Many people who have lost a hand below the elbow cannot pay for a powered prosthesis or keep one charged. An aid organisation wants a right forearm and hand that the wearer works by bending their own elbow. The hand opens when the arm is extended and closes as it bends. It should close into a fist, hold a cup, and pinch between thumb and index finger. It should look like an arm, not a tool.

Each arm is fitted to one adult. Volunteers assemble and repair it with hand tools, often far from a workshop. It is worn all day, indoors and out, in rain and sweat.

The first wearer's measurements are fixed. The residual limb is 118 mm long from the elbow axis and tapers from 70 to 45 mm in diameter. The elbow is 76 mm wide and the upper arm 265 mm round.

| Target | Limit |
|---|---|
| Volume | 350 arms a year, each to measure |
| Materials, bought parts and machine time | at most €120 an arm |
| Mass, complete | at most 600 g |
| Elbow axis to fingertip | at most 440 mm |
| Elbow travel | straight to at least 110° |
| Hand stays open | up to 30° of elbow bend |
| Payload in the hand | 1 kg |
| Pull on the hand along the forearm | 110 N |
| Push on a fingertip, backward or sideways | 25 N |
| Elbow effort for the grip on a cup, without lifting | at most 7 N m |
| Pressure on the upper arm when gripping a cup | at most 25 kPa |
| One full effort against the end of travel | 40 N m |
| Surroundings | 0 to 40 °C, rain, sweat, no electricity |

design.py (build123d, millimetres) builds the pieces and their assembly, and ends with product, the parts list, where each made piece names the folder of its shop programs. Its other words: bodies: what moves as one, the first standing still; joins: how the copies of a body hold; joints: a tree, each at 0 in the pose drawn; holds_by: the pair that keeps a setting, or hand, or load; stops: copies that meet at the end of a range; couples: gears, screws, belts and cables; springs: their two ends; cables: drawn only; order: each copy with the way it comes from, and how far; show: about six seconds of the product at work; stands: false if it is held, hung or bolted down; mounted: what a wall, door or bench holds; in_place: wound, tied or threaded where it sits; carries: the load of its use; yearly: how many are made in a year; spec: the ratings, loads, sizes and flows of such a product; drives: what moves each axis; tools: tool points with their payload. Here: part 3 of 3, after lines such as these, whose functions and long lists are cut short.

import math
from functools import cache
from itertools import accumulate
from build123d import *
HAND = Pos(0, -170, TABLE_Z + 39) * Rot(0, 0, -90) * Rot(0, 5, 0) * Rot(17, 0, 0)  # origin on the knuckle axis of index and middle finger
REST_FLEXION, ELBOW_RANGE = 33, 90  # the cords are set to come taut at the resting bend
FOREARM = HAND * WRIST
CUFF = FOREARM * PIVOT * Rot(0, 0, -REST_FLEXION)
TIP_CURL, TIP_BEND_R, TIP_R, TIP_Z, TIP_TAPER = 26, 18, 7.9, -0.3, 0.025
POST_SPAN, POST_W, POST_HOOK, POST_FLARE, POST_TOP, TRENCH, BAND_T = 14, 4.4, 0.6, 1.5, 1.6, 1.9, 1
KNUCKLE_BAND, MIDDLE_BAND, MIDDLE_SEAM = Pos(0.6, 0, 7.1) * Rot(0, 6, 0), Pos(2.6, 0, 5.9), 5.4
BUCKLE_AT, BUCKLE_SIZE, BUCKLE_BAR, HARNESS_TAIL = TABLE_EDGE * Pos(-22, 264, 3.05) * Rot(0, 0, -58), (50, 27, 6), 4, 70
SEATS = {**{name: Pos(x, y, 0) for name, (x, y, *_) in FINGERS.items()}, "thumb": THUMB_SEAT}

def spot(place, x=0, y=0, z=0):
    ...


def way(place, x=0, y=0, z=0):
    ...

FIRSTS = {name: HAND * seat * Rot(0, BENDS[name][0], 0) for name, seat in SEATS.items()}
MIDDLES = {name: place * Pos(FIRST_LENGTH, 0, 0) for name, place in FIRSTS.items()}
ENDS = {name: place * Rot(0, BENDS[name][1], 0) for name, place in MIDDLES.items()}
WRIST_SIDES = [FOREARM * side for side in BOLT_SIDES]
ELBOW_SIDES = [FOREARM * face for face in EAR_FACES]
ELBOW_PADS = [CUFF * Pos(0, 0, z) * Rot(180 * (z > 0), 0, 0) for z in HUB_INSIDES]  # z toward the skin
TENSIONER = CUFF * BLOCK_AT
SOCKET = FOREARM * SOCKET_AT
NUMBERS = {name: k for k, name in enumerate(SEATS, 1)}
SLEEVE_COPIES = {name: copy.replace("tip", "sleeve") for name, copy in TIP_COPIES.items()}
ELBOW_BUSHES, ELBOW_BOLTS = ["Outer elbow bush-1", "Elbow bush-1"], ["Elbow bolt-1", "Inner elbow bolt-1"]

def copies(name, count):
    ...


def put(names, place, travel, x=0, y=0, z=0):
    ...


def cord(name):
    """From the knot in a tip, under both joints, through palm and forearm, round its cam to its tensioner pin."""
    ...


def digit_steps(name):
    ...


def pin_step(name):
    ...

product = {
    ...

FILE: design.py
    "springs": [
        *[{"copy": f"Light return band-{k}", "from": ["forearm", spot(HAND * SEATS[name] * KNUCKLE_BAND, -POST_SPAN / 2)],
           "to": [f"{name} first", spot(FIRSTS[name] * KNUCKLE_BAND, POST_SPAN / 2)]} for name, k in NUMBERS.items()],
        *[{"copy": f"Return band-{k}", "from": [f"{name} first", spot(MIDDLES[name] * MIDDLE_BAND, -POST_SPAN / 2)],
           "to": [f"{name} tip", spot(ENDS[name] * MIDDLE_BAND, POST_SPAN / 2)]} for name, k in NUMBERS.items()],
    ],
    # There is no supply, motor or sensor: five braided nylon cords of 400 N carry the wearer's own force.
    # At full bend they take 1.7 N m at the elbow with the hand empty and 5.7 N m round a cup, which press the cuff's strap on with 6 and 20 kPa.
    # After friction (0.25), 80 N gives 13 N on a fingertip with both joints at 45 degrees, and 17 N closed.
    "cables": [cord(name) for name in SEATS],

    "order": [
        {"put": ["Forearm-1"]},
        {"group": "socket", "steps": [{"put": ["Socket-1"]}, put("End pad-1", SOCKET, 100, x=-1), put("Socket pad-1", SOCKET, 90, x=-1),
                                      {"put": ["Stump strap-1"], "in_place": "threaded"}]},
        put("@socket", FOREARM, 180, x=-1),
        {"group": "hand", "steps": [
            {"put": ["Palm-1"]},
            *digit_steps("ring"), pin_step("ring"), *digit_steps("little"), pin_step("little"),
            *digit_steps("middle"), *digit_steps("index"), pin_step("index"), *digit_steps("thumb"), pin_step("thumb"),
            *[put(f"Light return band-{k}", HAND * SEATS[name], 12, z=1) for name, k in NUMBERS.items()],
            *[{"put": [f"Lock nut-{k}"], "path": [way(place, z=-1) * 9, way(FOREARM, -1) * 30]} for k, place in enumerate(WRIST_SIDES, 3)]]},
        put("@hand", FOREARM, 45, x=1),
        *[put(f"Wrist {piece}-{k}", place, 25, z=1) for piece in ("bolt", "cap") for k, place in enumerate(WRIST_SIDES, 1)],
        {"group": "upper arm", "steps": [
            {"put": ["Cuff-1"]},
            {"group": "tensioner", "steps": [{"put": ["Tensioner block-1"]}, put(copies("Tensioner pin", 5), CUFF, 30, x=1),
                                             put(copies("Tensioner screw", 5), CUFF, 40, x=-1), put("Tensioner keeper-1", CUFF, 50, x=-1)]},
            put("@tensioner", TENSIONER, 20, z=1), put("Cuff pad-1", CUFF, 65, x=-1),
            put("Finger cam-1", CUFF, 15, z=1), put("Thumb cam-1", CUFF, 15, z=1)]},
        put("@upper arm", FOREARM, 80, x=-1),
        *[put(copy, place, 22, z=-1) for pair in (ELBOW_BUSHES, copies("Lock nut", 2)) for copy, place in zip(pair, ELBOW_SIDES)],
        *[put(bolt, place, 40, z=1) for bolt, place in zip(ELBOW_BOLTS, ELBOW_SIDES)],
        *[put(f"Elbow pad-{k}", place, 15, z=1) for k, place in enumerate(ELBOW_PADS, 1)],
        # Here the cords are tied in the tips, threaded through the open palm and the guide under the panel, laid round the cams and tied to their pins; they have no step
        *[put(SLEEVE_COPIES[name], ENDS[name] * Rot(0, TIP_CURL / 2, 0), 50, x=1) for name in SEATS],
        put("Palm cover-1", HAND, 15, z=-1), put(copies("Cover screw", 2), HAND, 20, z=-1), put("Panel-1", FOREARM, 30, z=1),
        put("Buckle-1", BUCKLE_AT, 30, y=1),
        *[{"put": [strap], "in_place": "threaded"} for strap in ("Buckle strap-1", "Harness-1", "Cuff strap-1")],
        put("Strap pad-1", CUFF, 50, x=-1),
    ],
    "show": [{"move": {"elbow": 50}, "seconds": 1.3}, {"move": {"elbow": ELBOW_RANGE}, "seconds": 1.3}, {"move": {"elbow": 35}, "seconds": 1},
             {"move": {"elbow": ELBOW_RANGE}, "seconds": 1}, {"move": {"elbow": 0}, "seconds": 1.6}],
    "drives": [],  # body-powered: the wearer's elbow is the only drive
    "tools": [{"on": "Palm-1", "at": spot(HAND, -20, 0, -20), "payload_kg": 1}],
    "stands": False, "mounted": ["Cuff-1"],  # worn: the cuff is strapped to the upper arm
    "carries": [{"on": ["Palm-1"], "newtons": 10}],
    "spec": {
        "grams": 480,
        "work": [{"drive": "elbow", "by": "arm", "out": "middle knuckle", "travel": 90, "newtons": 1100}],
        "loads": [{"on": "Long tip-3", "newtons": 25, "way": way(ENDS["middle"], z=1), "at": spot(ENDS["middle"], 40, 0, -7)},
                  {"on": "Long tip-1", "newtons": 25, "way": way(ENDS["little"], z=1), "at": spot(ENDS["little"], 40, 0, -7)},
                  {"on": "Long tip-1", "newtons": 25, "way": way(ENDS["little"], y=-1), "at": spot(ENDS["little"], 40, 0, -7)},
                  {"on": "Palm-1", "newtons": 110, "way": way(FOREARM, 1)}],
    },
}
